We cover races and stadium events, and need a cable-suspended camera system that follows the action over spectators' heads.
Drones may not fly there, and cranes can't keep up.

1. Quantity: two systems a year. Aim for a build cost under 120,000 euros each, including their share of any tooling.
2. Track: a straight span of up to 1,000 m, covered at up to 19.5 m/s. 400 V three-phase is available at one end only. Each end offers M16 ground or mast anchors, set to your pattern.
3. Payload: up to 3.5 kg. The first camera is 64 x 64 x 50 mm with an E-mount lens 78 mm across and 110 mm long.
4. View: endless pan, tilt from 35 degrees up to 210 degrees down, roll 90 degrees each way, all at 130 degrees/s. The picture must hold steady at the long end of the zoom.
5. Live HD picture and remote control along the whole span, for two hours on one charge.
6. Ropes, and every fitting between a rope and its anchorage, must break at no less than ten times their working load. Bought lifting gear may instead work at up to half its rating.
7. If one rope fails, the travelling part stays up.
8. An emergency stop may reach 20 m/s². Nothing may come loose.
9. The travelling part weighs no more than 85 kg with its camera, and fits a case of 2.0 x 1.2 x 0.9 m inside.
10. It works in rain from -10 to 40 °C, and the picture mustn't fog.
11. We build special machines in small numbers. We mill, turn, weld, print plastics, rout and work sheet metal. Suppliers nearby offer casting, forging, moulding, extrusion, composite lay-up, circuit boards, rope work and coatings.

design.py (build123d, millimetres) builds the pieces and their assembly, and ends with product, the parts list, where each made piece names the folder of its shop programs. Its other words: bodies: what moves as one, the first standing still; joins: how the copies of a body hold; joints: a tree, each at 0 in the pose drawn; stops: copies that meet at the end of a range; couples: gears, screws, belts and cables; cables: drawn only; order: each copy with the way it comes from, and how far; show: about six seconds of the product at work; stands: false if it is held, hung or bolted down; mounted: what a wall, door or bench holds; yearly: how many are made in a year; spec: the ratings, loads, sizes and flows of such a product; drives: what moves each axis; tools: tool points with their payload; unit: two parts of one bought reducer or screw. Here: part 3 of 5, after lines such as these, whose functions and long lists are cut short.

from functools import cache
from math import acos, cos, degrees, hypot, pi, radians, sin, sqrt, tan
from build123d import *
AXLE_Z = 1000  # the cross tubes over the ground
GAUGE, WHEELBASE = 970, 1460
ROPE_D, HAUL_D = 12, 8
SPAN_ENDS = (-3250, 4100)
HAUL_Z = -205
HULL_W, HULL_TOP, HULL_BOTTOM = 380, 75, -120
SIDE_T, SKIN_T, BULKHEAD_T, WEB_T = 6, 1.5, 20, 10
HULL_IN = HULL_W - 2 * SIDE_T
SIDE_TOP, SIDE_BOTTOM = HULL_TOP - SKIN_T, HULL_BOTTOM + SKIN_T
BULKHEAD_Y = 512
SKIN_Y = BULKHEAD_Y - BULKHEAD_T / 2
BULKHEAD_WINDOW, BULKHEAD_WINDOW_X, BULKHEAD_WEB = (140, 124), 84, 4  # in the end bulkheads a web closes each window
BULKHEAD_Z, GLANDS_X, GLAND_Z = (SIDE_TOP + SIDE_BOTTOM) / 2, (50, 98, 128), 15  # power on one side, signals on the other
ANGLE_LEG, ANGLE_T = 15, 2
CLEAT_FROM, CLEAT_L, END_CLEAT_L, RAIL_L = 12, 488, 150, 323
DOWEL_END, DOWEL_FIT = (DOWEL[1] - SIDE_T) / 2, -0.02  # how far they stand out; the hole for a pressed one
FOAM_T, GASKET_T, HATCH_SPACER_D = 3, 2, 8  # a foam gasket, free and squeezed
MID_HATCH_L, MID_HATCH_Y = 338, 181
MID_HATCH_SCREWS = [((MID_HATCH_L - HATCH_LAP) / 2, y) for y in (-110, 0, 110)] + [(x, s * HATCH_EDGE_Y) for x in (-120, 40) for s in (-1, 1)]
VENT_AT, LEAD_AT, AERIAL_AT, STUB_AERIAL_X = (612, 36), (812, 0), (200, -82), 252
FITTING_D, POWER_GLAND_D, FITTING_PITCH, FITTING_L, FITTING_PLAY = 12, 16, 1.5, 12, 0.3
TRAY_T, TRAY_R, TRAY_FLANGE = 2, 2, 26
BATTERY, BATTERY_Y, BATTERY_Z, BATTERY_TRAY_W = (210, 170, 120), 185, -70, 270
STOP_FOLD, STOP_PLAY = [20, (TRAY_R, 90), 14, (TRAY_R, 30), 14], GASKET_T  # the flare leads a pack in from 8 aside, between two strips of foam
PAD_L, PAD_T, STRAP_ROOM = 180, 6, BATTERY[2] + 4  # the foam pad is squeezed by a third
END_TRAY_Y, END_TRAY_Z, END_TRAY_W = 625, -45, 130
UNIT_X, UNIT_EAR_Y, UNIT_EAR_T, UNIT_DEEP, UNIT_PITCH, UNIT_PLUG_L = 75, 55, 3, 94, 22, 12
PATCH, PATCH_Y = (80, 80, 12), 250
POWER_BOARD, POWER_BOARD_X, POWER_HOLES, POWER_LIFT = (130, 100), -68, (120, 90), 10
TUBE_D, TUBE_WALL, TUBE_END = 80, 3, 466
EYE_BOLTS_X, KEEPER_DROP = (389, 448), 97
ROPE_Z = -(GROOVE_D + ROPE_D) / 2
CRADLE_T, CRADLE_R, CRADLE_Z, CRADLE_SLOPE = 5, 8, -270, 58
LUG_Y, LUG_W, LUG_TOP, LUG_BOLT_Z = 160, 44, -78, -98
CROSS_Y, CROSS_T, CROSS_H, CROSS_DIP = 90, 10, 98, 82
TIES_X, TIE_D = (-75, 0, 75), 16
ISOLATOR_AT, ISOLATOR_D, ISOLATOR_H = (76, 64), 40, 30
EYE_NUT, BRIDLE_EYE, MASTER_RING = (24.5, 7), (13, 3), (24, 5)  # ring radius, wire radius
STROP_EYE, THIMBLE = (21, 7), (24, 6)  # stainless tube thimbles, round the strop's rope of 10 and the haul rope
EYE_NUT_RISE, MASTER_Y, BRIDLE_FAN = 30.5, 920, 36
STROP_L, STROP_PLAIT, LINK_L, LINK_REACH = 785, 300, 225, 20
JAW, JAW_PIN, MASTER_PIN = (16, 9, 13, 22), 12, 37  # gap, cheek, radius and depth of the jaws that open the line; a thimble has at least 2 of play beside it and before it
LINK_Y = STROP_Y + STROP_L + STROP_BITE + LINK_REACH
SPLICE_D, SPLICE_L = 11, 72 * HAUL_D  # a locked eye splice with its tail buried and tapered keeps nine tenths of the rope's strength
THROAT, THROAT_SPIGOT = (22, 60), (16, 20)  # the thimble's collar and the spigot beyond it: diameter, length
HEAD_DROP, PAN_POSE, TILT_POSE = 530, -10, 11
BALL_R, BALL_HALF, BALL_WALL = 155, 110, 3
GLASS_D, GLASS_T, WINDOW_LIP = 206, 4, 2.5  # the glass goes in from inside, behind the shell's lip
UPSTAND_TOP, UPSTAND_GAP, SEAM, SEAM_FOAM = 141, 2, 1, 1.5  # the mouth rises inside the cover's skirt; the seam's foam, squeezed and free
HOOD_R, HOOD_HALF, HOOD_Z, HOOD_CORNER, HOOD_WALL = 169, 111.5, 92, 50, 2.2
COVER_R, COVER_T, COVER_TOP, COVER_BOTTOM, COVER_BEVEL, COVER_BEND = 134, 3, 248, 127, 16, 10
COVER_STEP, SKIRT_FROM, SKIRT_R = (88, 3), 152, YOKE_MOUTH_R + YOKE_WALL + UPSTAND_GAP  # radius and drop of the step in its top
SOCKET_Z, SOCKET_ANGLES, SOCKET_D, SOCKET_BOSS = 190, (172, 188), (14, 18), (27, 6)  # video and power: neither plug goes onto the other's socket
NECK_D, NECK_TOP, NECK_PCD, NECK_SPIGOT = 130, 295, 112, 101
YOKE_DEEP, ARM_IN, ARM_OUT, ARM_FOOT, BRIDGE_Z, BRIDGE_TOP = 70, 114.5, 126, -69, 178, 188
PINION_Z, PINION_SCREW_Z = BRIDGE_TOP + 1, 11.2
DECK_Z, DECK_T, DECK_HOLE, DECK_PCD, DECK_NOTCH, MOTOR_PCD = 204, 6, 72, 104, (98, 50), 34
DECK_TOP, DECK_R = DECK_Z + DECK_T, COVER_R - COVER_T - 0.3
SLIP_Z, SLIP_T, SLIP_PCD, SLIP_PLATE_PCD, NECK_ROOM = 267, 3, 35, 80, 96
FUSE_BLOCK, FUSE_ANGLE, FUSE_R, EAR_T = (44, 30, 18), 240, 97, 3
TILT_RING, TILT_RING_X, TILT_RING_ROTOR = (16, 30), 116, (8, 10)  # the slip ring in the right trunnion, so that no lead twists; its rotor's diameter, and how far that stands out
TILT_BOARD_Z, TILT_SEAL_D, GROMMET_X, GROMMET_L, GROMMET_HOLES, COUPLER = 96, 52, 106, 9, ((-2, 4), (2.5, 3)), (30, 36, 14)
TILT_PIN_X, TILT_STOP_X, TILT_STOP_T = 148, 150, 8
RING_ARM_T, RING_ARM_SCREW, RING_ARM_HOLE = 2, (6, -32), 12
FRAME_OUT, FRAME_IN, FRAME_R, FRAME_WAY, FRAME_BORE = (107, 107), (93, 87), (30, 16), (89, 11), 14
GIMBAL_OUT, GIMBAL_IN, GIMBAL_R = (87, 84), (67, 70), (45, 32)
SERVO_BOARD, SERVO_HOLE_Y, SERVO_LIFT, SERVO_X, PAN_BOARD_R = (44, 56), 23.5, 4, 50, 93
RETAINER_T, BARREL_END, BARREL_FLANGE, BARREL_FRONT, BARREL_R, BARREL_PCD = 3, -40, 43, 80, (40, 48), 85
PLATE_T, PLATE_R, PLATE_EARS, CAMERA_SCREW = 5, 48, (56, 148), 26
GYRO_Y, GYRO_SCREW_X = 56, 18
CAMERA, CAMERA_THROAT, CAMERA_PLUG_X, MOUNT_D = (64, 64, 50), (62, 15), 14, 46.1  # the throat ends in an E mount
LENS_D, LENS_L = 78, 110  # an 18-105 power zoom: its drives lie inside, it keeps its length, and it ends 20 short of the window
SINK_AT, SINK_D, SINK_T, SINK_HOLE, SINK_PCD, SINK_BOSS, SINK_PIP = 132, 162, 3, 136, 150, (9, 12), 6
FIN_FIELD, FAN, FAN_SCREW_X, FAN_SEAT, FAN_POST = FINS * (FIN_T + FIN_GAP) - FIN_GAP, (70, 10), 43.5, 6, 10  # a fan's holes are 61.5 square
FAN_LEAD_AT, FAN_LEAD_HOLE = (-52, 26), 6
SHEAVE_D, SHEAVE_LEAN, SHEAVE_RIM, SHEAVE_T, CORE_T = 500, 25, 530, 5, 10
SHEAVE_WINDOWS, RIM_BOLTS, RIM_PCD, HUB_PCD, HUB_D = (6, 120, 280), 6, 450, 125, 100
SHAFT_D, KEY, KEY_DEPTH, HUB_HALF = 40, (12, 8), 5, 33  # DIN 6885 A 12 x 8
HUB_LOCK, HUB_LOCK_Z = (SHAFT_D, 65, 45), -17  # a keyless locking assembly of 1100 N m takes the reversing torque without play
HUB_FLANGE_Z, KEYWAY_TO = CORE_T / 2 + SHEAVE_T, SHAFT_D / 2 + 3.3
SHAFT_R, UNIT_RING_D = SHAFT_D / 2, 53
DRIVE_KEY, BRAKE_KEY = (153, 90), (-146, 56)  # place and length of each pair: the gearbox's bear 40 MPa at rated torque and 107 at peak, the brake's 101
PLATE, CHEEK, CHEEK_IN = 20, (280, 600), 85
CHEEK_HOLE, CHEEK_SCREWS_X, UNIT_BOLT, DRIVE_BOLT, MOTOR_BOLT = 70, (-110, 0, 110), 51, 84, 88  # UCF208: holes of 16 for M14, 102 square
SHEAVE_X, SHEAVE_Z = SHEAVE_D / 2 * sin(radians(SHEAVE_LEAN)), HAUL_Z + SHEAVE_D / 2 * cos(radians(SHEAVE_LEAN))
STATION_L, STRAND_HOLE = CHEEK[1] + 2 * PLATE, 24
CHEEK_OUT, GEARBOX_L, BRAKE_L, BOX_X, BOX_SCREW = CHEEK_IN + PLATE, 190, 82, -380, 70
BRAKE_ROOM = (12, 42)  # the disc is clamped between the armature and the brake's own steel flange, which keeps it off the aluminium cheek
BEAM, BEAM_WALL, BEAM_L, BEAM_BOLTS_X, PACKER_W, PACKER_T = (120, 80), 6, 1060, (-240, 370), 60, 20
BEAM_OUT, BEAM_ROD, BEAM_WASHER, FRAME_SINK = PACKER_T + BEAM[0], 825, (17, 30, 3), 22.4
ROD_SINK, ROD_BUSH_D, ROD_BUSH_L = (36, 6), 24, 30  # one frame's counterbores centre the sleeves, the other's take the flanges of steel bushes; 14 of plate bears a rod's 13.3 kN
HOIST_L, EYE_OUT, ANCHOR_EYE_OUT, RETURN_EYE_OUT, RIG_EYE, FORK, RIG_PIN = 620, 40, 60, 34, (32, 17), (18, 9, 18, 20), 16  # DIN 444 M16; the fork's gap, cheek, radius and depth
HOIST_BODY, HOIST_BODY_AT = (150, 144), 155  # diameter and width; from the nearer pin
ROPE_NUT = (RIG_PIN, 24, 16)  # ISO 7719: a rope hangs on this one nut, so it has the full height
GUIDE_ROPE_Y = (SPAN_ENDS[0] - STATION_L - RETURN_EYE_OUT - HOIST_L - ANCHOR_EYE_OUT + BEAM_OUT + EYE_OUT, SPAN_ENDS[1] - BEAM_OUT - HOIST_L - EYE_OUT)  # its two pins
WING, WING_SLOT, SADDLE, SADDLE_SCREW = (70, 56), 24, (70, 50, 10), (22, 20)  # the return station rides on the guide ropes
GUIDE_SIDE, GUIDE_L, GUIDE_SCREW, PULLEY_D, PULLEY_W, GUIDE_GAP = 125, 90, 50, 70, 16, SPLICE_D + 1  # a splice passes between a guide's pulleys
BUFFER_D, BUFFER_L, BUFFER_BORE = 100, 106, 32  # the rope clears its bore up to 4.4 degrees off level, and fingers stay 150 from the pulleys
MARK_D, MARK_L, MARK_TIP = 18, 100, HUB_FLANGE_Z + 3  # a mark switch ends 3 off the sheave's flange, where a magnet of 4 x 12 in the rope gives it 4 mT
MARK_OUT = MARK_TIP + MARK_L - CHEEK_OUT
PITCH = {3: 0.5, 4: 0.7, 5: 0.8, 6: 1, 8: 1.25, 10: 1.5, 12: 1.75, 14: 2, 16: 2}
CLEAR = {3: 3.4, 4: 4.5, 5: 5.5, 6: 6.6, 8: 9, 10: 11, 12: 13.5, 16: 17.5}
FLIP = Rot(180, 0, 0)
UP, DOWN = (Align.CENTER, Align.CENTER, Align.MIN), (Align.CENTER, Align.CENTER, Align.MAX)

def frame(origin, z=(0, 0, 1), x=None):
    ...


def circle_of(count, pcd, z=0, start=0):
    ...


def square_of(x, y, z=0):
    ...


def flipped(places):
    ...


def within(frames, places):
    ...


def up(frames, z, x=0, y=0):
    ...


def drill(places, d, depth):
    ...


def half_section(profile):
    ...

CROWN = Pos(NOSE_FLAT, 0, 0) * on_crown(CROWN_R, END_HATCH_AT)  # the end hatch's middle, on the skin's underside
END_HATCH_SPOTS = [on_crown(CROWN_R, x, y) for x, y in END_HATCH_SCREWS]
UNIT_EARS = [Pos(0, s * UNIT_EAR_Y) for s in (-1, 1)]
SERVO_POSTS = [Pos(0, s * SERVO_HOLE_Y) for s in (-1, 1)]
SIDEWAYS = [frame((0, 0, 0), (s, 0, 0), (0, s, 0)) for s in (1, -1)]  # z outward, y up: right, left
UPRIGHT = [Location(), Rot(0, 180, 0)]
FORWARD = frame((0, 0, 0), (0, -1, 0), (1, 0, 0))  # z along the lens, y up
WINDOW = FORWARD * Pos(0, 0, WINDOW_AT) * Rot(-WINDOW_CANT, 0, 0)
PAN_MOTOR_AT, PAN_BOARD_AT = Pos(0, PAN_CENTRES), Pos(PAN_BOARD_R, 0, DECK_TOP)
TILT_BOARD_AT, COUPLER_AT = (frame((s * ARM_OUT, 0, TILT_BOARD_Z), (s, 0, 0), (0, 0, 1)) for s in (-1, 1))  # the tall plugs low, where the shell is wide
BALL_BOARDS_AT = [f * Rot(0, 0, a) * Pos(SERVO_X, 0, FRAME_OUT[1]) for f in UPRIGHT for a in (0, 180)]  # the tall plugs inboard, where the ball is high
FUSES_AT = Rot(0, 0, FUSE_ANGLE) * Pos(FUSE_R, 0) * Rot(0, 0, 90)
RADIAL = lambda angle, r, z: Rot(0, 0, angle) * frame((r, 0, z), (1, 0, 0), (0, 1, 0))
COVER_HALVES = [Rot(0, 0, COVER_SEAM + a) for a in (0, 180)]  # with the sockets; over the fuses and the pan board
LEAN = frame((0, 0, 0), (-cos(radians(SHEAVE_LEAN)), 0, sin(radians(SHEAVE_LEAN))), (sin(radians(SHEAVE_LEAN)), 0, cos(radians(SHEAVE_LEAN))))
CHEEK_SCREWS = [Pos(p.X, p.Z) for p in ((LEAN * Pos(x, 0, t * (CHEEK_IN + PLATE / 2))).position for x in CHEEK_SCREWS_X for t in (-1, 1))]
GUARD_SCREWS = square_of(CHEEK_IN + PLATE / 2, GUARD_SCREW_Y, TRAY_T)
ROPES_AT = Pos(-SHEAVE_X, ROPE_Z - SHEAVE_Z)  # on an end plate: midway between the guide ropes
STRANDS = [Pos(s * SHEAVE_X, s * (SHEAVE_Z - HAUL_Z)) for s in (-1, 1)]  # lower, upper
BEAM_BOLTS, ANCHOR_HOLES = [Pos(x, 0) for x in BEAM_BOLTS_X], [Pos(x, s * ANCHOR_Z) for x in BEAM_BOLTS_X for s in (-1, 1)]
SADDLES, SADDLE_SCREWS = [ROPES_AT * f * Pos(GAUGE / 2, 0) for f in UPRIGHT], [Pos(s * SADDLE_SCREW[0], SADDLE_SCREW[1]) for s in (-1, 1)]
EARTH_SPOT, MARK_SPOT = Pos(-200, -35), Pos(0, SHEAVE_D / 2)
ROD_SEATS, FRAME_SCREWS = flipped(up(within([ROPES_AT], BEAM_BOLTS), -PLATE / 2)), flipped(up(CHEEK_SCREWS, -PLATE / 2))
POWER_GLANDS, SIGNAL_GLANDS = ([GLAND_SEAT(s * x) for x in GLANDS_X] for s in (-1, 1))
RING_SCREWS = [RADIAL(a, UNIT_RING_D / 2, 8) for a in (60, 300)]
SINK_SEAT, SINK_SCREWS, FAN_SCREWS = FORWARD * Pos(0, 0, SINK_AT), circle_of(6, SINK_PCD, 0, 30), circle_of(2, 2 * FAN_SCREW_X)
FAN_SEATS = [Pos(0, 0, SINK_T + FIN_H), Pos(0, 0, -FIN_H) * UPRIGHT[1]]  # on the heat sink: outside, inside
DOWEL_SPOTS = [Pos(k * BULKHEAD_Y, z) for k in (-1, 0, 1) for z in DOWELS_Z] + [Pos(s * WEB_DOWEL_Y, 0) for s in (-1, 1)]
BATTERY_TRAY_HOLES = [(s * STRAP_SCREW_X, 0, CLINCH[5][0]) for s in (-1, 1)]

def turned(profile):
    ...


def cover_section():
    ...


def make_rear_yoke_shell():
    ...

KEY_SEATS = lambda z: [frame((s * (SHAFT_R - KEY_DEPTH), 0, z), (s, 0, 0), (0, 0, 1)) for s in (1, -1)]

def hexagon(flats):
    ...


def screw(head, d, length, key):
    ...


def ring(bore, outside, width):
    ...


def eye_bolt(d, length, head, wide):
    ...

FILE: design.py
def shaft_key(length):
    with BuildPart() as part:
        with BuildSketch():
            SlotOverall(length, KEY[0])
        extrude(amount=KEY[1])
    return part.part


def fitting(flats, high, profile, thread=FITTING_L, d=FITTING_D, bore=0):
    """A hexagon on a male thread, and what stands on it."""
    with BuildPart() as part:
        extrude(hexagon(flats), high)
        Cylinder(d / 2, thread, align=DOWN)
        revolve(half_section([(0, high), *profile, (0, profile[-1][1])]))
        if bore:
            drill([Pos(0, 0, profile[-1][1])], bore, profile[-1][1] + thread)
    return part.part


def gland():
    return fitting(15, 3.5, [(6, 3.5), (6, 5.5), (8.35, 5.5), (8.35, 17), (6, 22)], bore=6)


def power_gland():
    return fitting(19, 3.5, [(7.6, 3.5), (7.6, 5.5), (10.6, 5.5), (10.6, 20), (7.6, 25)], 8, POWER_GLAND_D, 10)


def breather():
    return fitting(17, 3, [(8, 3), (8, 6, 1.5)])


def main_switch():
    return fitting(17, 2.5, [(7.5, 2.5), (7.5, 4), (5, 4), (5, 7, 1)], 18)


def stub_aerial():
    """Its foot is hollowed to the cross tube."""
    with BuildPart() as part:
        revolve(half_section([(0, -8), (22.5, -8), (22.5, 6, 3), (6, 8), (6, 16), (4, 18), (4, 40, 1.5), (0, 40)]))
        with Locations((0, 0, -TUBE_D / 2)):
            Cylinder(TUBE_D / 2 + 0.1, 60, rotation=(0, 90, 0), mode=Mode.SUBTRACT)
    return part.part


def aerial():
    return fitting(15, 5, [(6, 5), (6, 28), (3, 40), (2.5, 128), (4, 130), (4, 137, 1.5)])


# ================================================================ Bought: ropes and rigging
FORK_HALF, FORK_HOLES = FORK[0] / 2 + FORK[1], (RIG_PIN + 0.2,) * 2


def guide_rope():
    length, swage = GUIDE_ROPE_Y[1] - GUIDE_ROPE_Y[0], [(11, 26), (11, 130), (ROPE_D / 2, 150)]
    with BuildPart() as part:
        revolve(half_section([(0, 26), *swage, *[(r, length - z) for r, z in swage[::-1]], (0, length - 26)]))
        add(jaw(*FORK, FORK_HOLES))
        with Locations(Pos(0, 0, length) * FLIP):
            add(eye_bolt(RIG_PIN, 30, *RIG_EYE))
    return part.part


def chain_hoist():
    """From pin to pin; the chain's slack end is left out."""
    links = range(229, HOIST_L - 80, 24)
    with BuildPart() as part:
        with Locations(Location(), Pos(0, 0, HOIST_L) * FLIP):
            add(jaw(*FORK, FORK_HOLES))
            with Locations((0, 0, FORK[3] + 4)):
                Cylinder(16, 70, align=UP)
        with Locations((0, 0, HOIST_BODY_AT)):
            Cylinder(HOIST_BODY[0] / 2, HOIST_BODY[1], rotation=(0, 90, 0))
            with Locations((HOIST_BODY[1] / 2 + 10, 0, 0)):
                Cylinder(34, 24, rotation=(0, 90, 0))
                Box(10, 34, 290, align=UP)
        for k, z in enumerate(links):
            with BuildSketch(Plane((0, 0, z), (0, 0, 1), (k % 2, 1 - k % 2, 0))):
                SlotOverall(42, 29)
            extrude(amount=4.4, both=True)
    return part.part


def load_pin():
    return screw([(RIG_PIN / 2, 0), (14, 0), (14, 30, 1)], RIG_PIN, 60, 12)


PULLEYS, METER_WHEELS = ([frame((0, s * (PULLEY_D + gap) / 2, GUIDE_L / 2), (1, 0, 0)) for s in (1, -1)] for gap in (GUIDE_GAP, HAUL_D))  # over and under the rope


def rope_guide(encoder=False):
    """A closed case round two pulleys, between two flanges."""
    axles, screws = METER_WHEELS if encoder else PULLEYS, square_of(GUIDE_SCREW, GUIDE_SCREW)
    with BuildPart() as part:
        for z in (0, GUIDE_L - 6):
            flange(GUIDE_SIDE, 6, z, GUIDE_SCREW, CLEAR[8])
        with Locations(*screws):
            Cylinder(8, GUIDE_L, align=UP)
        for d, half, mode in ((PULLEY_D + 15, 20, Mode.ADD), (PULLEY_D + 7, PULLEY_W / 2 + 0.2, Mode.SUBTRACT)):
            with BuildSketch(Plane((0, 0, GUIDE_L / 2), (0, 1, 0), (1, 0, 0))):
                SlotCenterToCenter(2 * axles[0].position.Y, d)
            extrude(amount=half, both=True, mode=mode)
        drill(up(axles, 16), 12.1, 32)
        drill(up(screws, GUIDE_L), CLEAR[8], GUIDE_L)
        drill([Pos(0, 0, GUIDE_L)], STRAND_HOLE, GUIDE_L)
        if encoder:
            with Locations(axles[1] * Pos(0, 0, 20)):
                Cylinder(29, 20, align=UP)
    return part.part


def guide_pulley():
    side = [(0, 15.8), (6, 15.8), (6, PULLEY_W / 2), (PULLEY_D / 2 + 3, PULLEY_W / 2), (PULLEY_D / 2 + 3, 5), (PULLEY_D / 2, 2)]
    return turned(side + [(r, -z) for r, z in side[::-1]])


def buffer():
    with BuildPart() as part:
        flange(GUIDE_SIDE, 6, 0, GUIDE_SCREW, CLEAR[8])
        revolve(half_section([(0, 0), (BUFFER_D / 2, 0), (BUFFER_D / 2, BUFFER_L, 8), (0, BUFFER_L)]))
        drill([Pos(0, 0, BUFFER_L)], BUFFER_BORE, BUFFER_L)
    return part.part


def eye_nut():
    with BuildPart() as part:
        Cylinder(17.5, 13, align=UP)
        with Locations((0, 0, EYE_NUT_RISE)):
            Torus(*EYE_NUT, rotation=(90, 0, 0))
        split(bisect_by=Plane.XY)
        drill([Pos(0, 0, 16)], TIE_D, 16)
    return part.part


def tether_eye():
    with BuildPart() as part:
        revolve(half_section([(0, -13), (3, -13, 0.5), (3, 0), (10, 0), (10, 6), (0, 6)]))
        with Locations((0, 0, 18.2)):
            Torus(14, 4, rotation=(0, 90, 0))
    return part.part


def sling(length, eye, near, far=None, twist=0):
    """A line along z with an eye at each end, and its outline from either end; the eyes lie in the plane XZ, the second turned by twist."""
    with BuildPart() as part:
        root = [(0, eye[0]), (0.8 * eye[1], eye[0])]
        revolve(half_section(root + near + [(r, length - z) for r, z in (root + (far or near))[::-1]]))
        with Locations(Rot(90, 0, 0), Pos(0, 0, length) * Rot(0, 0, twist) * Rot(90, 0, 0)):
            Torus(*eye)
    return part.part


def bridle_line(x):
    """The place and length of the bridle from the eye nut at x to the master ring."""
    fan = radians(BRIDLE_FAN) * x / TIES_X[-1]
    nut = Vector(x, CROSS_Y + CROSS_T + EYE_NUT_RISE, HAUL_Z)
    bite = Vector(MASTER_RING[0] * sin(fan), MASTER_Y - MASTER_RING[0] * cos(fan), HAUL_Z)
    way = (bite - nut).normalized()
    start = nut + way * (EYE_NUT[0] - EYE_NUT[1] + BRIDLE_EYE[0] - BRIDLE_EYE[1] - 0.05)
    end = bite - way * (BRIDLE_EYE[0] - BRIDLE_EYE[1] - MASTER_RING[1] - (2.6 if x else 0.05))
    return frame(start, way, (0, 0, 1) if x else (1, 0, 0)), (end - start).length


def bridle(x):
    return sling(bridle_line(x)[1], BRIDLE_EYE, [(5, 19), (5, 48), (3, 54)], twist=0 if x else 90)


def jaw(gap, cheek, r, depth, holes):
    """Two cheeks on a pin that lies along x, joined further up z; holes: in the cheeks at +x and at -x."""
    wide = gap + 2 * cheek
    with BuildPart() as part:
        Cylinder(r, wide, rotation=(0, 90, 0))
        Box(wide, 2 * r, depth + cheek, align=UP)
        Box(gap, 2 * r, 2 * depth, mode=Mode.SUBTRACT)
        for side, d in zip(SIDEWAYS, holes):
            drill(up([side], wide / 2), d, cheek)
    return part.part


JAW_HALF, JAW_HOLES = JAW[0] / 2 + JAW[1], (JAW_PIN + 0.4, JAW_PIN)
PIN_HEAD = SIDEWAYS[0] * Pos(0, 0, JAW_HALF)
LINK_JAWS = [Pos(0, 0, -LINK_REACH), Pos(0, 0, LINK_L + LINK_REACH) * Rot(0, 0, -90) * FLIP]


def master_ring():
    with BuildPart() as part:
        Torus(*MASTER_RING)
        with Locations((0, MASTER_PIN)):
            Cylinder(JAW[2], 2 * JAW_HALF, rotation=(0, 90, 0))
            Box(2 * JAW_HALF, 16, 12, align=(Align.CENTER, Align.MAX, Align.CENTER))
            Box(JAW[0], 2 * MASTER_PIN, 2 * JAW[2], mode=Mode.SUBTRACT)
        for side, d in zip(SIDEWAYS, JAW_HOLES):
            drill([Pos(0, MASTER_PIN) * side * Pos(0, 0, JAW_HALF)], d, JAW[1])
    return part.part


def jaw_pin():
    return screw([(JAW_PIN / 2, 0), (9, 0), (9, 6, 1)], JAW_PIN, 2 * JAW_HALF, 8)


def strop():
    plait = [(r, z + dz) for z in range(STROP_PLAIT + 50, STROP_L - 90, 40) for r, dz in ((10, 0), (13, 20))]
    return sling(STROP_L, STROP_EYE, [(10, 33), (10, 70), (7, 80), (7, STROP_PLAIT - 10), (16, STROP_PLAIT), (16, STROP_PLAIT + 36), *plait], [(15, 33), (15, 60), (10, 70)])


def load_link():
    end = [(0, 5), (9, 5), (9, 42), (15, 48)]
    with BuildPart() as part:
        revolve(half_section(end + [(r, LINK_L - z) for r, z in end[::-1]]))
        with Locations(*LINK_JAWS):
            add(jaw(*JAW, JAW_HOLES))
    return part.part


def haul_eye():
    """The rope from its thimble to the end of the splice."""
    (collar, seat), (spigot, length) = THROAT, THROAT_SPIGOT
    with BuildPart() as part:
        Torus(*THIMBLE, rotation=(90, 0, 0))
        revolve(half_section([(0, THIMBLE[0]), (5, THIMBLE[0]), (collar / 2, THIMBLE[0] + 10), (collar / 2, seat), (spigot / 2, seat), (spigot / 2, seat + length, 0.5),
                              (SPLICE_D / 2, seat + length), (SPLICE_D / 2, SPLICE_L * 2 / 3), (HAUL_D / 2, SPLICE_L), (0, SPLICE_L)]))
    return part.part


def isolator():
    r = ISOLATOR_D / 2
    with BuildPart() as part:
        revolve(half_section([(0, 0), (r, 0), (r, 2), (r - 1, 4), (r - 1, ISOLATOR_H - 4), (r, ISOLATOR_H - 2), (r, ISOLATOR_H), (0, ISOLATOR_H)]))
        drill([FLIP, Pos(0, 0, ISOLATOR_H)], 8, 10)
    return part.part


# ================================================================ Bought: electrics
def battery():
    with BuildPart() as part:
        Box(*BATTERY, align=UP)
        fillet(part.edges().filter_by(Axis.Y).group_by(Axis.Z)[-1] + part.edges().filter_by(Axis.Y).group_by(Axis.Z)[0], 6)
        with Locations(frame((-70, BATTERY[1] / 2, 85), (0, 1, 0))):
            Cylinder(11, 30, align=UP)
    return part.part


def battery_strip():
    with BuildPart() as part:
        extrude(half_section([(0, 0), (FOAM_T, 0), (FOAM_T, 12, 2), (0, 12)]), PAD_L / 2, both=True)
    return part.part


def boxed_unit(width, high, plugs, power=False):
    with BuildPart() as part:
        Box(width, UNIT_DEEP, high, align=UP)
        fillet(part.edges().filter_by(Axis.Z), 5)
        Box(30, 2 * UNIT_EAR_Y + 14, UNIT_EAR_T, align=UP)
        drill(within([Pos(0, 0, UNIT_EAR_T)], UNIT_EARS), CLEAR[4], UNIT_EAR_T)
        with Locations((0, 0, high)), GridLocations(UNIT_PITCH, 0, plugs, 1):
            Cylinder(6, UNIT_PLUG_L, align=UP)
        if power:
            for x, r in zip(GLANDS_X, (8, 6, 8)):  # power out, the coax, power in
                with Locations(frame((UNIT_X - x, -UNIT_DEEP / 2, GLAND_Z - END_TRAY_Z - TRAY_T), (0, -1, 0))):
                    Cylinder(r, UNIT_PLUG_L, align=UP)
    return part.part


def eared_block(size):
    with BuildPart() as part:
        Box(*size, align=UP)
        fillet(part.edges().filter_by(Axis.Z), 2)
        Box(10, 2 * SERVO_HOLE_Y + 8, EAR_T, align=UP)
        drill(up(SERVO_POSTS, EAR_T), CLEAR[3], EAR_T)
    return part.part


def patch_aerial():
    with BuildPart() as part:
        Box(*PATCH, align=DOWN)
        fillet(part.edges().filter_by(Axis.Z), 8)
    return part.part


def head_socket(d):
    r = d / 2
    return turned([(0, -14), (r, -14), (r, 0), (r + 3, 0), (r + 3, 4, 0.5), (r + 1, 4), (r + 1, 16), (0, 16)])


def head_plug(d):
    r = d / 2
    return turned([(r + 1, 6), (r + 4, 6, 0.5), (r + 4, 28, 0.5), (r + 2, 28), (r + 2, 72, 1), (r, 72), (r, 84), (r + 1, 84), (r + 1, 112), (r - 3, 126), (0, 126), (0, 16), (r + 1, 16)])


def pan_motor():
    with BuildPart() as part:
        revolve(half_section([(3.1, -2), (7.9, -2), (7.9, 0), (22.5, 0), (22.5, 30, 2), (0, 30), (0, 28), (17.2, 28), (17.2, 16), (3.1, 16)]))
        drill(flipped(circle_of(3, MOTOR_PCD, 0, 90)), 3, 8)
    return part.part


def pan_rotor():
    with BuildPart() as part:
        revolve(half_section([(0, PINION_Z - DECK_TOP), (2.99, PINION_Z - DECK_TOP, 0.3), (2.99, 16.2), (17, 16.2), (17, 27.8), (0, 27.8)]))
        with Locations((2.5, 0, -4)):
            Box(2, 6, 20, align=(Align.MIN, Align.CENTER, Align.MAX), mode=Mode.SUBTRACT)
    return part.part


def slip_ring():
    with BuildPart() as part:
        revolve(half_section([(5.2, -40), (11, -40), (11, 0), (22, 0), (22, 3), (6, 3), (6, 7), (0, 7), (0, -4), (5.2, -4)]))
        drill(circle_of(3, SLIP_PCD, 3), CLEAR[3], 3)
    return part.part


def slip_rotor():
    return turned([(0, -50), (5, -50, 0.5), (5, -4.2), (0, -4.2)])


def tilt_ring():
    (d, length), r = TILT_RING, TILT_RING_ROTOR[0] / 2 + 0.2
    return turned([(0, 0), (d / 2, 0, 0.3), (d / 2, length, 0.3), (r, length), (r, 4), (0, 4)])


def tilt_ring_rotor():
    r, end = TILT_RING_ROTOR[0] / 2, TILT_RING[1] + TILT_RING_ROTOR[1]
    return turned([(0, 4.2), (r, 4.2), (r, end, 0.3), (0, end)])


def rotor_grommet():
    bore, waist, lip = TILT_RING_ROTOR[0] / 2 - 0.2, RING_ARM_HOLE / 2 + 0.2, RING_ARM_HOLE / 2 + 1
    return turned([(bore, -3), (lip, -3, 0.5), (lip, 0), (waist, 0), (waist, RING_ARM_T), (lip, RING_ARM_T), (lip, RING_ARM_T + 1, 0.5), (bore + 1, RING_ARM_T + 1), (bore, RING_ARM_T)])


def tilt_seal():
    """Its lip stands 0.6 into the arm that it runs on."""
    lip, r = ARM_IN - BALL_HALF + 0.6, TILT_SEAL_D / 2
    return turned([(17.1, 0), (r, 0), (r, 3), (r - 0.5, 3), (r - 0.5, 1.5), (21, 1.5), (24.5, lip - 1.4), (24, lip), (20, 3), (17.1, 3)])


def neck_seal():
    """It is stretched over the neck, and its lip stands 0.6 into the cover."""
    r = NECK_D / 2
    return turned([(r - 1.4, 2.6), (r + 6, -0.6), (r + 7, 1), (r + 2.5, 4), (r + 7, 4.5), (r + 5, 10.5), (r - 1.4, 10.5)])

def skirt_seal():
    """Its pile stands 0.3 into the yoke's mouth."""
    with BuildPart() as part:
        add(ring(2 * (SKIRT_R - UPSTAND_GAP - 0.3), 2 * SKIRT_R, 6))
        split(bisect_by=Plane.XZ.offset(-SEAM / 2), keep=Keep.BOTTOM)
    return part.part


def cover_strip():
    """Laid along an edge of the pan hatch."""
    with BuildPart() as part:
        extrude(cover_section(), SEAM_FOAM, (0, 1, 0))
    return part.part


def cheek_strip():
    """Laid along the edge of a yoke shell."""
    edge = make_rear_yoke_shell().faces().filter_by(Plane.XZ).group_by(Axis.Y)[-1].sort_by(Axis.X)[0]
    with BuildPart() as part:
        extrude(edge, SEAM_FOAM, (0, 1, 0))
    return part.part


def hood_strip():
    with BuildPart() as part:
        with BuildSketch(Plane.XZ.offset(SEAM / 2)):
            Circle(HOOD_R + HOOD_WALL)
            Rectangle(2 * (HOOD_HALF + HOOD_WALL), 400, mode=Mode.INTERSECT)
            with BuildSketch(mode=Mode.SUBTRACT):
                Circle(HOOD_R)
                Rectangle(2 * HOOD_HALF, 400, mode=Mode.INTERSECT)
            split(bisect_by=Plane.XZ.offset(-TILT_SEAL_D / 2 - 1), keep=Keep.BOTTOM)
        extrude(amount=-SEAM_FOAM)
    return part.part


def tilt_grommet():
    with BuildPart() as part:
        Cylinder(7.8, GROMMET_L, align=UP)
        for x, d in GROMMET_HOLES:
            drill([Pos(x, 0, GROMMET_L)], d, GROMMET_L)
    return part.part


def window():
    return turned([(0, 0), (GLASS_D / 2, 0, 0.5), (GLASS_D / 2, GLASS_T, 0.5), (0, GLASS_T)])


def port_plug():
    return turned([(0, -10), (5, -10), (5, 0), (7, 0), (7, 3.5, 1), (0, 3.5)])


def camera():
    with BuildPart() as part:
        Box(*CAMERA, align=DOWN)
        fillet(part.edges().filter_by(Axis.Z), 4)
        Cylinder(CAMERA_THROAT[0] / 2, CAMERA_THROAT[1], align=UP)
        drill([Pos(0, 0, CAMERA_THROAT[1])], MOUNT_D, 8)
        drill(square_of(CAMERA_SCREW, CAMERA_SCREW), 3, 8)
        with Locations((0, 0, -CAMERA[2])), GridLocations(2 * CAMERA_PLUG_X, 0, 2, 1):
            Cylinder(6, 14, align=DOWN)  # right-angle plugs
    return part.part


def lens():
    r = LENS_D / 2
    return turned([(0, -5), (MOUNT_D / 2, -5), (MOUNT_D / 2, 0), (31, 0), (31, 8), (r, 16), (r, LENS_L, 1), (36, LENS_L), (31, LENS_L - 8), (0, LENS_L - 4)])


def gyro():
    with BuildPart() as part:
        Box(56, 40, 50, align=DOWN)
        fillet(part.edges().filter_by(Axis.Z), 6)
        drill([Pos(s * GYRO_SCREW_X, 0) for s in (-1, 1)], 4, 9)
        with Locations((0, 12, -50)):
            Box(10, 8, 5, align=DOWN)  # a flat plug
    return part.part


def fan():
    """It blows toward -z; its guard is on top."""
    side, t = FAN
    with BuildPart() as part:
        with BuildSketch():
            RectangleRounded(side, side, 4, 45)
            Circle(side / 2 - 1.5, mode=Mode.SUBTRACT)
            Circle(14)
        extrude(amount=t)
        with BuildSketch(Plane.XY.offset(t)):
            for r in (29, 24, 19):
                Circle(r + 0.5)
                Circle(r - 0.5, mode=Mode.SUBTRACT)
            Rectangle(side, 2)
            Rectangle(2, side)
        extrude(amount=-1)
        with Locations(*[Rot(0, 0, k * 360 / 7) * Pos(22, 0, 4.5) * Rot(30, 0, 0) for k in range(7)]):
            Box(20, 12, 1)
        drill(up(FAN_SCREWS, t), 6.2, t - FAN_SEAT)
        drill(up(FAN_SCREWS, t), CLEAR[3], t)
    return part.part


def fan_grommet():
    r = FAN_LEAD_HOLE / 2
    return turned([(1.5, -SINK_T - 1), (r + 0.4, -SINK_T - 1, 0.5), (r + 0.4, 0), (r + 2, 0), (r + 2, 2, 0.5), (1.5, 2)])


# ================================================================ Bought: winch
def flange(side, t, z, bolt, hole, turn=0):
    with BuildSketch(Plane.XY.offset(z).rotated((0, 0, turn))) as sketch:
        RectangleRounded(side, side, 14)
        with Locations(*square_of(bolt, bolt)):
            Circle(hole / 2, mode=Mode.SUBTRACT)
    extrude(sketch.sketch, t)


def bearing_unit():
    with BuildPart() as part:
        flange(130, 15, 0, UNIT_BOLT, 16)
        revolve(half_section([(0, 0), (52, 0), (50, 36, 3), (0, 36)]))
        drill([Pos(0, 0, 36)], UNIT_RING_D + 0.4, 36)
    return part.part


def bearing_unit_ring():
    with BuildPart() as part:
        add(ring(SHAFT_D + 0.02, UNIT_RING_D, 49))
        drill(RING_SCREWS, 8, 10)
    return part.part


def keyed_sleeve(profile):
    with BuildPart() as part:
        revolve(half_section(profile))
        Box(2 * KEYWAY_TO, KEY[0], 400, mode=Mode.SUBTRACT)
    return part.part


def gearbox_case():
    with BuildPart() as part:
        flange(200, 18, 0, DRIVE_BOLT, CLEAR[12])
        Cylinder(85, GEARBOX_L, align=UP)
        flange(210, 22, GEARBOX_L - 22, MOTOR_BOLT, 12, 45)
        drill([Pos(0, 0, GEARBOX_L)], 71, GEARBOX_L)
        drill([Pos(0, 0, 99.2)], 121, 40.4)
    return part.part


def winch_motor():
    with BuildPart() as part:
        flange(210, 18, 0, MOTOR_BOLT, CLEAR[12])
        ribs = [(r, z + dz) for z in range(60, 380, 40) for r, dz in ((96, 0), (102, 4), (102, 20), (96, 24))]
        revolve(half_section([(19.5, 0), (96, 0), *ribs, (96, 400), (102, 400), (102, 470, 10), (0, 470), (0, 400), (61, 400), (61, 40), (19.5, 40)]))
        with Locations((0, 95, 425)):
            Box(110, 70, 70)
    return part.part


def winch_rotor():
    return turned([(0, -80), (19, -80, 1), (19, 41), (60, 41), (60, 399), (0, 399)])


def brake_case():
    with BuildPart() as part:
        revolve(half_section([(36, 0), (132, 0), (132, BRAKE_L, 4), (22, BRAKE_L), (22, 72), (36, 72), (36, BRAKE_ROOM[1]), (91, BRAKE_ROOM[1]), (91, BRAKE_ROOM[0]), (36, BRAKE_ROOM[0])]))
        drill(square_of(DRIVE_BOLT, DRIVE_BOLT, BRAKE_L), CLEAR[12], BRAKE_L)
        drill(circle_of(2, 90, BRAKE_L), 5, 12)
    return part.part


def shaft_encoder():
    with BuildPart() as part:
        with BuildSketch():
            SlotOverall(108, 30)
        extrude(amount=4)
        revolve(half_section([(0, 0), (36, 0), (36, 60, 3), (0, 60)]))
        drill([FLIP], 30.4, 42)
        drill(circle_of(2, 90, 4), CLEAR[5], 4)
    return part.part


def mark_switch():
    return turned([(0, MARK_OUT - MARK_L), (MARK_D / 2, MARK_OUT - MARK_L, 0.5), (MARK_D / 2, MARK_OUT, 0.5), (0, MARK_OUT)])


def stop_button():
    return turned([(0, -44), (8, -44, 0.6), (8, 0), (40, 0), (40, 55, 5), (12, 55), (12, 68), (20, 68), (20, 80, 4), (0, 80)])


def terminal_box():
    with BuildPart() as part:
        Box(2 * BOX_SCREW - 20, 100, 70, align=UP)
        fillet(part.edges().filter_by(Axis.Z), 8)
        Box(2 * BOX_SCREW + 16, 40, 4, align=UP)
        drill(circle_of(2, 2 * BOX_SCREW, 4), CLEAR[5], 4)
        revolve(half_section([(0, 70), (12, 70), (12, 84), (20, 84), (20, 96, 4), (0, 96)]))
        with Locations(frame((0, -50, 35), (0, -1, 0))):
            Cylinder(22, 35, align=UP)
    return part.part


# ================================================================ Places
CAR = Pos(0, 0, AXLE_Z)
ENDS = [CAR * Rot(0, 0, a) for a in (-90, 90)]  # x outward: near, far
HALVES = [CAR * Rot(0, 0, a) for a in (180, 0)]  # y outward: near, far
SIDES = within([CAR], SIDEWAYS)
CORNERS = [CAR * Pos(0, s * WHEELBASE / 2) * f for s in (-1, 1) for f in SIDEWAYS]
WHEELS = up(CORNERS, GAUGE / 2)
SKINS = up(ENDS, SIDE_TOP, SKIN_Y)
CROWNS = within(SKINS, [CROWN])
BULKHEADS = within(HALVES, [Pos(0, BULKHEAD_Y, BULKHEAD_Z) * FORWARD])  # z toward the open belly
MID_HATCHES = up(ENDS, HULL_TOP, MID_HATCH_Y)
MID_SPOTS, END_SPOTS = within(MID_HATCHES, [Pos(*p) for p in MID_HATCH_SCREWS]), within(CROWNS, END_HATCH_SPOTS)
BATTERY_TRAYS, END_TRAYS = up(HALVES, BATTERY_Z, y=BATTERY_Y), up(HALVES, END_TRAY_Z, y=END_TRAY_Y)
STRAP_SPOTS = within(BATTERY_TRAYS, [Pos(x, y) for x, y, _ in BATTERY_TRAY_HOLES])
BATTERY_STOPS = within(BATTERY_TRAYS, [Rot(0, 0, a) * Pos(-BATTERY[1] / 2 - STOP_PLAY, 0, TRAY_T) for a in (90, -90)])
UNITS = [END_TRAYS[k] * Pos(s * UNIT_X, 0, TRAY_T) for k, s in ((0, 1), (1, 1), (1, -1))]
POWER = END_TRAYS[0] * Pos(POWER_BOARD_X, 0, POWER_LIFT)
UPWARD = frame((0, 0, 0), (0, 1, 0), (0, 0, 1))
PINS = within(CORNERS, [Pos(0, 0, x) * UPWARD for x in EYE_BOLTS_X])
ON_SIDE = lambda side, sign, spot: SIDES[side] * Pos(sign * spot[0], spot[1], HULL_W / 2)
SWITCH_AT, AERIAL_SEAT, LEAD_SEATS = ON_SIDE(0, -1, VENT_AT), ON_SIDE(0, 1, AERIAL_AT), [ON_SIDE(1, 1, LEAD_AT), ON_SIDE(0, 1, LEAD_AT), ON_SIDE(1, -1, LEAD_AT)]
BREATHERS = [ON_SIDE(*a) for a in ((0, 1, VENT_AT), (0, -1, LEAD_AT), (1, 1, VENT_AT), (1, -1, VENT_AT))]
DOWELS = [f * p * Pos(0, 0, HULL_IN / 2 - DOWEL_END * (k < 6)) for f in SIDES for k, p in enumerate(DOWEL_SPOTS)]
HATCH_SPOTS = up(MID_SPOTS, GASKET_T + SKIN_T) + up(END_SPOTS, GASKET_T + 2 * SKIN_T)
THUMB_SPOTS = (3, 4, len(MID_SPOTS) + 6, len(MID_SPOTS) + 7)  # a pair on each of the near hatches
LUGS = [ON_SIDE(k, s, (LUG_Y, LUG_BOLT_Z)) for k in (0, 1) for s in (-1, 1)]
CRADLE = CAR * Pos(0, 0, CRADLE_Z)
ISOLATORS = within([CRADLE], square_of(*ISOLATOR_AT, CRADLE_T))
ALONG = lambda y, x=0, flat=False: frame((x, y, HAUL_Z), (0, 1, 0), (1, 0, 0) if flat else (0, 0, 1))
MASTERS, LINKS = up(HALVES, HAUL_Z, y=MASTER_Y), within(HALVES, [ALONG(LINK_Y, flat=True)])

HEAD = CAR * Pos(0, 0, -HEAD_DROP)
PAN = HEAD * Rot(0, 0, PAN_POSE)
BALL = PAN * Rot(TILT_POSE, 0, 0)
LENS = BALL * FORWARD
ARMS, TRUNNIONS = within([PAN], SIDEWAYS), within([BALL], SIDEWAYS)
PIVOTS = up(within([BALL], UPRIGHT), FRAME_OUT[1]) + up(TRUNNIONS, GIMBAL_OUT[0])  # top, bottom, right, left
MOTOR, RING_ARM = HEAD * PAN_MOTOR_AT, ARMS[0] * Pos(0, 0, TILT_STOP_X + TILT_STOP_T / 2)
BOARDS = [HEAD * PAN_BOARD_AT, PAN * TILT_BOARD_AT, *within([BALL], BALL_BOARDS_AT[1:] + BALL_BOARDS_AT[:1])]  # pan, tilt, fine pan, roll, fine tilt, processor
BOARD_POSTS = within(BOARDS, SERVO_POSTS)
SOCKETS = [HEAD * RADIAL(a, COVER_R, SOCKET_Z) for a in SOCKET_ANGLES]
COVERS = within([HEAD], COVER_HALVES)
BACK = LENS * Pos(0, 0, BARREL_END - PLATE_T)
FUSES, COUPLING, GLASS = HEAD * Pos(0, 0, DECK_TOP) * FUSES_AT, PAN * COUPLER_AT, BALL * WINDOW
SINK = BALL * Rot(0, 0, 180) * SINK_SEAT * Pos(0, 0, GASKET_T)
FANS = within([SINK], FAN_SEATS)

SHEAVES = [Pos(SHEAVE_X, y + s * STATION_L / 2, AXLE_Z + SHEAVE_Z) * LEAN for s, y in zip((-1, 1), SPAN_ENDS)]  # return, drive
CHEEKS = within(SHEAVES, UPRIGHT)
WINCH, BRAKE = CHEEKS[2] * Pos(0, 0, CHEEK_OUT), CHEEKS[3] * Pos(0, 0, CHEEK_OUT)
SERVO = WINCH * Pos(0, 0, GEARBOX_L) * Rot(0, 0, 45)
STATION_PLATES = [Pos(SHEAVE_X, f.position.Y + s * (CHEEK[1] + PLATE) / 2, AXLE_Z + SHEAVE_Z) * FORWARD for f in SHEAVES for s in (-1, 1)]
ANCHOR, EARTH = STATION_PLATES[0] * Pos(0, 0, PLATE + RETURN_EYE_OUT + HOIST_L + ANCHOR_EYE_OUT), STATION_PLATES[2] * EARTH_SPOT * Pos(0, 0, PLATE / 2)
GUARDS = within(SHEAVES, [Rot(0, 0, a) * frame((CHEEK[0] / 2, 0, 0), (1, 0, 0), (0, 0, 1)) for a in (0, 180)])
BEAM_SEATS = up([ANCHOR * ROPES_AT * FLIP, STATION_PLATES[2] * ROPES_AT], PLATE / 2)  # z toward the span
SPREADERS = [Pos(f.position) for f in up(BEAM_SEATS, BEAM_OUT - BEAM[0] / 2)]
BEAM_SPOTS, ROPE_SPOTS = within(BEAM_SEATS, BEAM_BOLTS), flipped(within(BEAM_SEATS, [Pos(s * GAUGE / 2, 0, BEAM_OUT) for s in (1, -1)]))
ROD_ENDS = up(BEAM_SPOTS[2:], BEAM_OUT + PACKER_T)
STATION_EYES = [ANCHOR * Pos(0, 0, -PLATE / 2), STATION_PLATES[0] * UPRIGHT[1] * Pos(0, 0, -PLATE / 2)]
EYES = up(ROPE_SPOTS, -EYE_OUT) + up(STATION_EYES[:1], -ANCHOR_EYE_OUT) + up(STATION_EYES[1:], -RETURN_EYE_OUT)
HOISTS = flipped(EYES[2:5])
RIG_PINS = within(HOISTS[:2] + EYES[:2] + up(HOISTS, HOIST_L) + HOISTS[2:], [SIDEWAYS[0] * Pos(0, 0, FORK_HALF)])  # the first two weigh the guide ropes
FRONTS = [STATION_PLATES[1] * Pos(0, 0, -PLATE / 2), STATION_PLATES[2] * Pos(0, 0, PLATE / 2)]
GUIDES = within(FRONTS[:1], within(STRANDS, UPRIGHT[1:])) + within(FRONTS[1:], STRANDS)  # z toward the span
SADDLE_SEATS = [f * Pos(0, 0, (PLATE + SADDLE[2]) / 2) * p for f in STATION_PLATES[:2] for p in SADDLES]
SADDLE_SPOTS = [Pos(p.position) * FORWARD * Pos(0, 0, SADDLE[2] / 2) for p in within(SADDLE_SEATS, SADDLE_SCREWS)]
SWITCH_SEATS = within(up(CHEEKS[2:], CHEEK_OUT), [MARK_SPOT])
STOP_SEAT, BOX = FRONTS[0] * FLIP, SPREADERS[1] * Pos(BOX_X, 0, BEAM[1] / 2)
BLACK, WHITE, BRIGHT, DARK, STEEL = "black paint", "white paint", "aluminium", "dark grey paint", "stainless steel"
BLACK_ALLOY, GREY_ALLOY = "black anodised", "dark grey anodised"
HAUL, LEAD = "#1c2a40 plastic", "#b4b4b4 plastic"
ALLOY, SHEET, LAMINATE, FREE_STAINLESS = "aluminium 6061-T6", "aluminium 5052-H32", "phenolic laminate", "stainless steel 303"


def made(material, finish, body, places, **more):
    return {"material": material, "finish": finish, **more}, body, places


def bought(name, body, places, finish=None, grams=None, **more):
    finish = finish or name.startswith(("ISO", "ROD")) and STEEL  # fasteners are A2 stainless, as all of it stands outdoors
    return {"bought": name, **({"finish": finish} if finish else {}), **({"grams": grams} if grams else {}), **more}, body, places


def male(d, start, end, pitch=None):
    return [{"male": True, "d": d, "pitch": pitch or PITCH[d], "from": [0, 0, start], "to": [0, 0, end]}]


def female(d, places, depth, pitch=None):
    return [{"male": False, "d": d, "pitch": pitch or PITCH[d], "from": list(p.position), "to": list((p * Pos(0, 0, -depth)).position)} for p in places]


C, S, Y, B, G, H, P = "carriage", "site", "yoke", "ball", "gimbal ring", "roll housing", "camera"
WHEEL_BODIES, SHEAVE_BODIES = [f"wheel {k}" for k in range(1, 5)], ["return sheave", "drive sheave"]
PULLEY_BODIES = [[f"{side} pulley {k}" for k in range(1, 5)] for side in ("upper", "lower")]
FITTING_THREAD, BLIND_THREAD = male(FITTING_D, 0, -FITTING_L, FITTING_PITCH), female(4, [Pos(0, 0, -0.9) * FLIP], 7.1)
GLAND, BLIND_NUT = "cable gland M12x1.5 IP68, for 3 to 6, long thread", "blind self-clinching nut M4"
GEARBOX, WINCH_MOTOR = "planetary gearbox 4:1, 800 N m, hollow output 40 with two keyways", "servomotor 400 V 22 kW, 70 N m at 3000 rpm, with encoder and holding brake"
BRAKE_UNIT, LIMIT_UNIT = "spring-applied safety brake 24 V 90 W, 400 N m, with steel friction flange", "absolute multi-turn encoder 24 V with geared final limit switches"
PAN_MOTOR, TILT_MOTOR = "flat brushless motor 45 with 4:1 gearhead, 24 V 1.2 A, 0.46 N m", "frameless torque motor 85 x 18, 24 V 1.5 A, 1.4 N m"
FINE_MOTOR, RING_MOTOR = "frameless torque motor 50 x 12, 24 V 1.3 A, 0.3 N m", "frameless ring motor 116 x 12, 24 V 1.3 A, 0.9 N m"
SLIP_RING, TILT_SLIP_RING = "capsule slip ring 22, 24 ways of 2 A with HD-SDI", "capsule slip ring 16, 12 ways of 2 A with HD-SDI"
ROPE_GUIDE, ROPE_METER = "closed rope guide for rope 8 to 12, two ball-bearing pulleys 70", "rope measuring head for rope 8, sprung wheels 70, absolute multi-turn encoder 24 V"
PAN_BALL_BEARING = "ball bearing 6908-2RS 40x62x12"
HAUL_ROPE = "aramid braid 8, 62 kN, with rod magnets NdFeB N42 4 x 12 in its core"
ENCODER = lambda d: f"absolute ring encoder {d}, 5 V, 19 bit"

# Each piece: what it is, the body that carries it (or one for each equal share of its copies), and its places
PIECES = {
    "Return cheek": made(ALLOY, BRIGHT, S, up(CHEEKS[:2], CHEEK_IN)),
    "Station cheek": made(ALLOY, BRIGHT, S, up(CHEEKS[2:], CHEEK_IN)),
    "Station plate": made(ALLOY, BRIGHT, S, STATION_PLATES[:2]),
    "Winch frame": made(ALLOY, BRIGHT, S, STATION_PLATES[2:]),
    "Station screw": bought("ISO4762 M10x40", S, [f * p * UPRIGHT[k % 2] * Pos(0, 0, PLATE / 2) for k, f in enumerate(STATION_PLATES[:3]) for p in CHEEK_SCREWS]),
    "Frame screw": bought("ISO10642 M10x40", S, within(STATION_PLATES[3:], FRAME_SCREWS)),
    "Anchor plate": made(ALLOY, BRIGHT, S, [ANCHOR]),
    "Sheave guard": made(SHEET, BRIGHT, S, GUARDS),
    "Guard screw": bought("ISO4762 M6x12", S, within(GUARDS, GUARD_SCREWS)),
    "Earth washer": bought("ISO7089 M6", S, [EARTH]),
    "Earth screw": bought("ISO4762 M6x12", S, up([EARTH], 1.6)),
    "Spreader": made("aluminium 6063-T6", BRIGHT, S, SPREADERS),
    "Beam packer": made(ALLOY, BRIGHT, S, BEAM_SPOTS + up(BEAM_SPOTS, BEAM_OUT) + up(ROPE_SPOTS, BEAM[0])),
    "Beam sleeve": made(ALLOY, BRIGHT, S, up(BEAM_SPOTS[2:], (ROD_SINK[1] - STATION_L) / 2)),
    "Beam bolt": bought("socket head screw ISO 4762 M16x180, class 10.9, zinc flake", S, up(BEAM_SPOTS[:2], BEAM_OUT + PACKER_T), "zinc steel", 330, threads=male(16, -136, -180)),
    "Rod bush": made("steel C45", "zinc steel", S, flipped(up(BEAM_SPOTS[2:], ROD_BUSH_L - STATION_L))),
    "Beam rod": bought(f"threaded rod M16 x {BEAM_ROD}, class 10.9, zinc flake", S, up(BEAM_SPOTS[2:], BEAM_ROD - STATION_L), "zinc steel", 1020, threads=male(16, 0, -BEAM_ROD)),
    "Beam washer": bought("ISO7089 M16", S, ROD_ENDS),
    "Beam nut": bought("hexagon nut ISO 4032 M16, class 10, zinc flake", S, up(ROD_ENDS, BEAM_WASHER[2]), "zinc steel", 35, threads=female(16, [FLIP], 14.8)),
    "Rope eye": bought("eye bolt DIN 444 LB M16x200 A4-80", S, EYES[:4], STEEL, 370, threads=male(16, 20, 200)),
    "Station eye": bought("eye bolt DIN 444 LB M16x80 A4-80", S, EYES[4:], STEEL, 180, threads=male(16, 20, 80)),
    "Backing nut": bought("ISO4032 M16", S, flipped(ROPE_SPOTS + STATION_EYES)),
    "Rope washer": bought("ISO7089 M16", S, up(STATION_EYES[1:], PLATE)),
    "Rope nut": bought("full-height all-metal lock nut ISO 7719 M16, class 8", S, up(ROPE_SPOTS, BEAM[0] + PACKER_T) + up(STATION_EYES[1:], PLATE + 3), "zinc steel", 33, threads=female(16, [FLIP], ROPE_NUT[2])),
    "Chain hoist": bought("lever chain hoist 2.5 t, 3 m lift, grade V chain 8.8 of 121 kN, with load brake, slip clutch set to 15 kN and fork ends", S, HOISTS, "#b03020 paint", 13800),
    "Guide rope": bought("aramid rope 12, 130 kN, with swaged fork and eye", S, [frame((s * GAUGE / 2, GUIDE_ROPE_Y[0], AXLE_Z + ROPE_Z), (0, 1, 0), (1, 0, 0)) for s in (1, -1)], "#1c2a40 plastic", 2000),
    "Rope load cell": bought("load pin 16, 50 kN, 10 V, M16, IP67", S, RIG_PINS[:2], STEEL, 230, threads=male(RIG_PIN, -2 * FORK_HALF, -60)),
    "Fork bolt": bought("ISO4762 M16x60", S, RIG_PINS[2:]),
    "Fork nut": bought("ISO7040 M16", S, flipped(up(RIG_PINS, -2 * FORK_HALF))),
    "Rope saddle": made("acetal (POM)", "black plastic", S, SADDLE_SEATS),
    "Saddle washer": bought("wide washer ISO 7093 M6", S, SADDLE_SPOTS, STEEL, 3),
    "Saddle screw": bought("ISO4762 M6x25", S, up(SADDLE_SPOTS, 1.6)),
    "Rope guide": bought(ROPE_GUIDE, S, GUIDES[:3], DARK, 1300),
    "Upper pulley": bought(ROPE_GUIDE, PULLEY_BODIES[0][:3], within(GUIDES[:3], PULLEYS[:1]), BRIGHT, 220),
    "Lower pulley": bought(ROPE_GUIDE, PULLEY_BODIES[1][:3], within(GUIDES[:3], PULLEYS[1:]), BRIGHT, 220),
    "Measuring head": bought(ROPE_METER, S, GUIDES[3:], DARK, 1600),
    "Pinch wheel": bought(ROPE_METER, PULLEY_BODIES[0][3:], within(GUIDES[3:], METER_WHEELS[:1]), BRIGHT, 220),
    "Measuring wheel": bought(ROPE_METER, PULLEY_BODIES[1][3:], within(GUIDES[3:], METER_WHEELS[1:]), BRIGHT, 220),
    "Buffer": bought("hollow cellular end buffer 100 x 100 with steel faces, 1 kJ, 15 kN", S, up(GUIDES, GUIDE_L), "#c8a860 plastic", 1100),
    "Buffer screw": bought("ISO4762 M8x110", S, within(GUIDES, square_of(GUIDE_SCREW, GUIDE_SCREW, GUIDE_L + 6))),
    "Mark switch": bought("Hall-effect magnet sensor M18x1 x 100, 24 V, trips at 1 mT, 5 kHz, IP67", S, SWITCH_SEATS, STEEL, 90, threads=male(MARK_D, MARK_OUT - MARK_L, MARK_OUT, 1)),
    "Switch nut": bought("sensor lock nut M18x1", S, SWITCH_SEATS, "nickel", 7, threads=female(MARK_D, [FLIP], 4, 1)),
    "Stop button": bought("radio emergency stop button IP65 with its own cell, M16 stud", S, [STOP_SEAT], "#d8b820 paint", 350, threads=male(16, 0, -44)),
    "Button nut": bought("ISO7040 M16", S, flipped(up([STOP_SEAT], -PLATE))),
    "Bearing unit": bought("flange bearing UCF208", S, flipped(up(CHEEKS, CHEEK_IN)), DARK, 1500),
    "Bearing unit ring": bought("flange bearing UCF208", SHEAVE_BODIES, up(CHEEKS, HUB_HALF), "steel", 400, threads=female(8, RING_SCREWS, 6)),
    "Ring screw": bought("ISO4026 M8x8", SHEAVE_BODIES, within(up(CHEEKS, HUB_HALF), up(RING_SCREWS, SHAFT_R + 8 - UNIT_RING_D / 2))),
    "Bearing unit washer": bought("ISO7089 M14", S, flipped(within(CHEEKS, square_of(UNIT_BOLT, UNIT_BOLT, CHEEK_IN - 15)))),
    "Bearing unit screw": bought("ISO4762 M14x35", S, flipped(within(CHEEKS, square_of(UNIT_BOLT, UNIT_BOLT, CHEEK_IN - 17.5)))),
    "Return shaft": made("steel C45", "zinc steel", "return sheave", SHEAVES[:1]),
    "Drive shaft": made("steel C45", "zinc steel", "drive sheave", SHEAVES[1:]),
    "Hub lock": bought("keyless locking assembly 40 x 65, self-centring, 1100 N m", SHEAVE_BODIES, up(SHEAVES, HUB_LOCK_Z), "steel", 600),
    "Drive key": bought("parallel key DIN 6885 A 12x8x90", "drive sheave", within(SHEAVES[1:], KEY_SEATS(DRIVE_KEY[0])), "steel", 65),
    "Brake key": bought("parallel key DIN 6885 A 12x8x56", "drive sheave", within(SHEAVES[1:], KEY_SEATS(BRAKE_KEY[0])), "steel", 40),
    "Sheave hub": made("steel C45", "zinc steel", SHEAVE_BODIES, SHEAVES),
    "Sheave flange": made(ALLOY, BRIGHT, SHEAVE_BODIES, within(SHEAVES, [Pos(0, 0, s * (CORE_T + SHEAVE_T) / 2) for s in (1, -1)])),
    "Sheave core": made(LAMINATE, "#4a3020 plastic", SHEAVE_BODIES, SHEAVES),
    "Sheave lining": made("rubber NBR", "black rubber", SHEAVE_BODIES, SHEAVES),
    "Hub screw": bought("ISO4762 M10x35", SHEAVE_BODIES, flipped(within(SHEAVES, circle_of(6, HUB_PCD, -HUB_FLANGE_Z, 30)))),
    "Rim screw": bought("ISO4762 M6x30", SHEAVE_BODIES, flipped(within(SHEAVES, circle_of(RIM_BOLTS, RIM_PCD, -HUB_FLANGE_Z, 30)))),
    "Rim nut": bought("ISO7040 M6", SHEAVE_BODIES, within(SHEAVES, circle_of(RIM_BOLTS, RIM_PCD, HUB_FLANGE_Z, 30))),
    "Gearbox case": bought(GEARBOX, S, [WINCH], DARK, 20000, threads=female(12, within([Rot(0, 0, 45)], square_of(MOTOR_BOLT, MOTOR_BOLT, GEARBOX_L)), 22)),
    "Gearbox output": bought(GEARBOX, "drive sheave", up([WINCH], 2), "steel", 3000),
    "Gearbox input": bought(GEARBOX, "winch rotor", up([WINCH], 100), "steel", 2000),
    "Gearbox screw": bought("ISO4762 M12x35", S, within([WINCH], square_of(DRIVE_BOLT, DRIVE_BOLT, 18))),
    "Winch motor": bought(WINCH_MOTOR, S, [SERVO], BLACK, 55000),
    "Winch rotor": bought(WINCH_MOTOR, "winch rotor", [SERVO], "steel", 20000),
    "Winch motor screw": bought("ISO4762 M12x35", S, within([SERVO], square_of(MOTOR_BOLT, MOTOR_BOLT, 18))),
    "Brake case": bought(BRAKE_UNIT, S, [BRAKE], DARK, 19000, threads=female(5, circle_of(2, 90, BRAKE_L), 12)),
    "Brake disc": bought(BRAKE_UNIT, "drive sheave", up([BRAKE * Rot(0, 0, 180)], 0.5), "steel", 3000),
    "Brake screw": bought("ISO4762 M12x100", S, within([BRAKE], square_of(DRIVE_BOLT, DRIVE_BOLT, BRAKE_L))),
    "Shaft encoder": bought(LIMIT_UNIT, S, up([BRAKE], BRAKE_L), BRIGHT, 600),
    "Shaft encoder hub": bought(LIMIT_UNIT, "drive sheave", up([BRAKE], BRAKE_L + 1), "steel", 80),

    "Terminal box": bought("terminal box IP65 with 63 A connector and two-channel emergency stop button", S, [BOX], "#d8b820 paint", 1200),
    "Box screw": bought("ISO4762 M5x12", S, within([BOX], circle_of(2, 2 * BOX_SCREW, 4)) + within([BRAKE], circle_of(2, 90, BRAKE_L + 4))),

    "Right panel": made(LAMINATE, BLACK, C, within(up(SIDES[:1], HULL_W / 2), UPRIGHT[1:])),
    "Left panel": made(LAMINATE, BLACK, C, within(up(SIDES[1:], HULL_W / 2), UPRIGHT[1:])),
    "Hull dowel": bought("ISO2338 5x30", C, DOWELS),
    "Mid bulkhead": made(LAMINATE, BLACK, C, [CAR * Pos(0, 0, BULKHEAD_Z) * FORWARD]),
    "End bulkhead": made(LAMINATE, BLACK, C, BULKHEADS),
    "Power gland": bought("GLAND M16", C, within(BULKHEADS, POWER_GLANDS), "black plastic"),
    "Power gland nut": bought("gland lock nut M16x1.5", C, flipped(up(within(BULKHEADS, POWER_GLANDS), -BULKHEAD_WEB)), "nickel", 3, threads=female(POWER_GLAND_D, [FLIP], 3, FITTING_PITCH)),
    "Signal gland": bought(GLAND, C, within(BULKHEADS, SIGNAL_GLANDS), "black plastic", 5, threads=FITTING_THREAD),
    "Web": made(LAMINATE, BLACK, C, up(HALVES[::-1], 0, HULL_W / 2)),
    "Upper ear": made(LAMINATE, BLACK, C, within(HALVES[::-1], [Pos(HULL_W / 2, k * BULKHEAD_Y, WEB_T / 2) * FORWARD for k in (-1, 0, 1)])),
    "Lower ear": made(LAMINATE, BLACK, C, within(HALVES[::-1], [Pos(HULL_W / 2, k * BULKHEAD_Y, -WEB_T / 2) * FORWARD * FLIP for k in (-1, 0, 1)])),
    "Web cleat": made("aluminium 6063-T6", BLACK, C, within(HALVES[::-1], [Pos(HULL_W / 2, s * (CLEAT_FROM + CLEAT_L / 2), WEB_T / 2) * FORWARD for s in (-1, 1)])),
    "End cleat": made("aluminium 6063-T6", BLACK, C, within(HALVES[::-1], [Pos(HULL_W / 2, s * (BULKHEAD_Y + CLEAT_FROM + END_CLEAT_L / 2), WEB_T / 2) * FORWARD for s in (-1, 1)])),
    "Edge rail": made("aluminium 6063-T6", BLACK, C, within(HALVES[::-1], [Pos(HULL_W / 2 + ANGLE_T, s * (CLEAT_FROM + RAIL_L / 2), HULL_TOP + ANGLE_T) * FORWARD * Rot(0, 0, 180) for s in (-1, 1)])),
    "Deck": made(SHEET, BLACK, C, up(ENDS[1:], SIDE_TOP)),
    "Nose skin": made(SHEET, BLACK, C, SKINS),
    "Deck nut": bought(BLIND_NUT, C, flipped(up(MID_SPOTS, -SKIN_T)), STEEL, 1.5, threads=BLIND_THREAD),
    "Skin nut": bought(BLIND_NUT, C, flipped(END_SPOTS), STEEL, 1.5, threads=BLIND_THREAD),
    "Mid gasket": made("foam", "black rubber", C, MID_HATCHES),
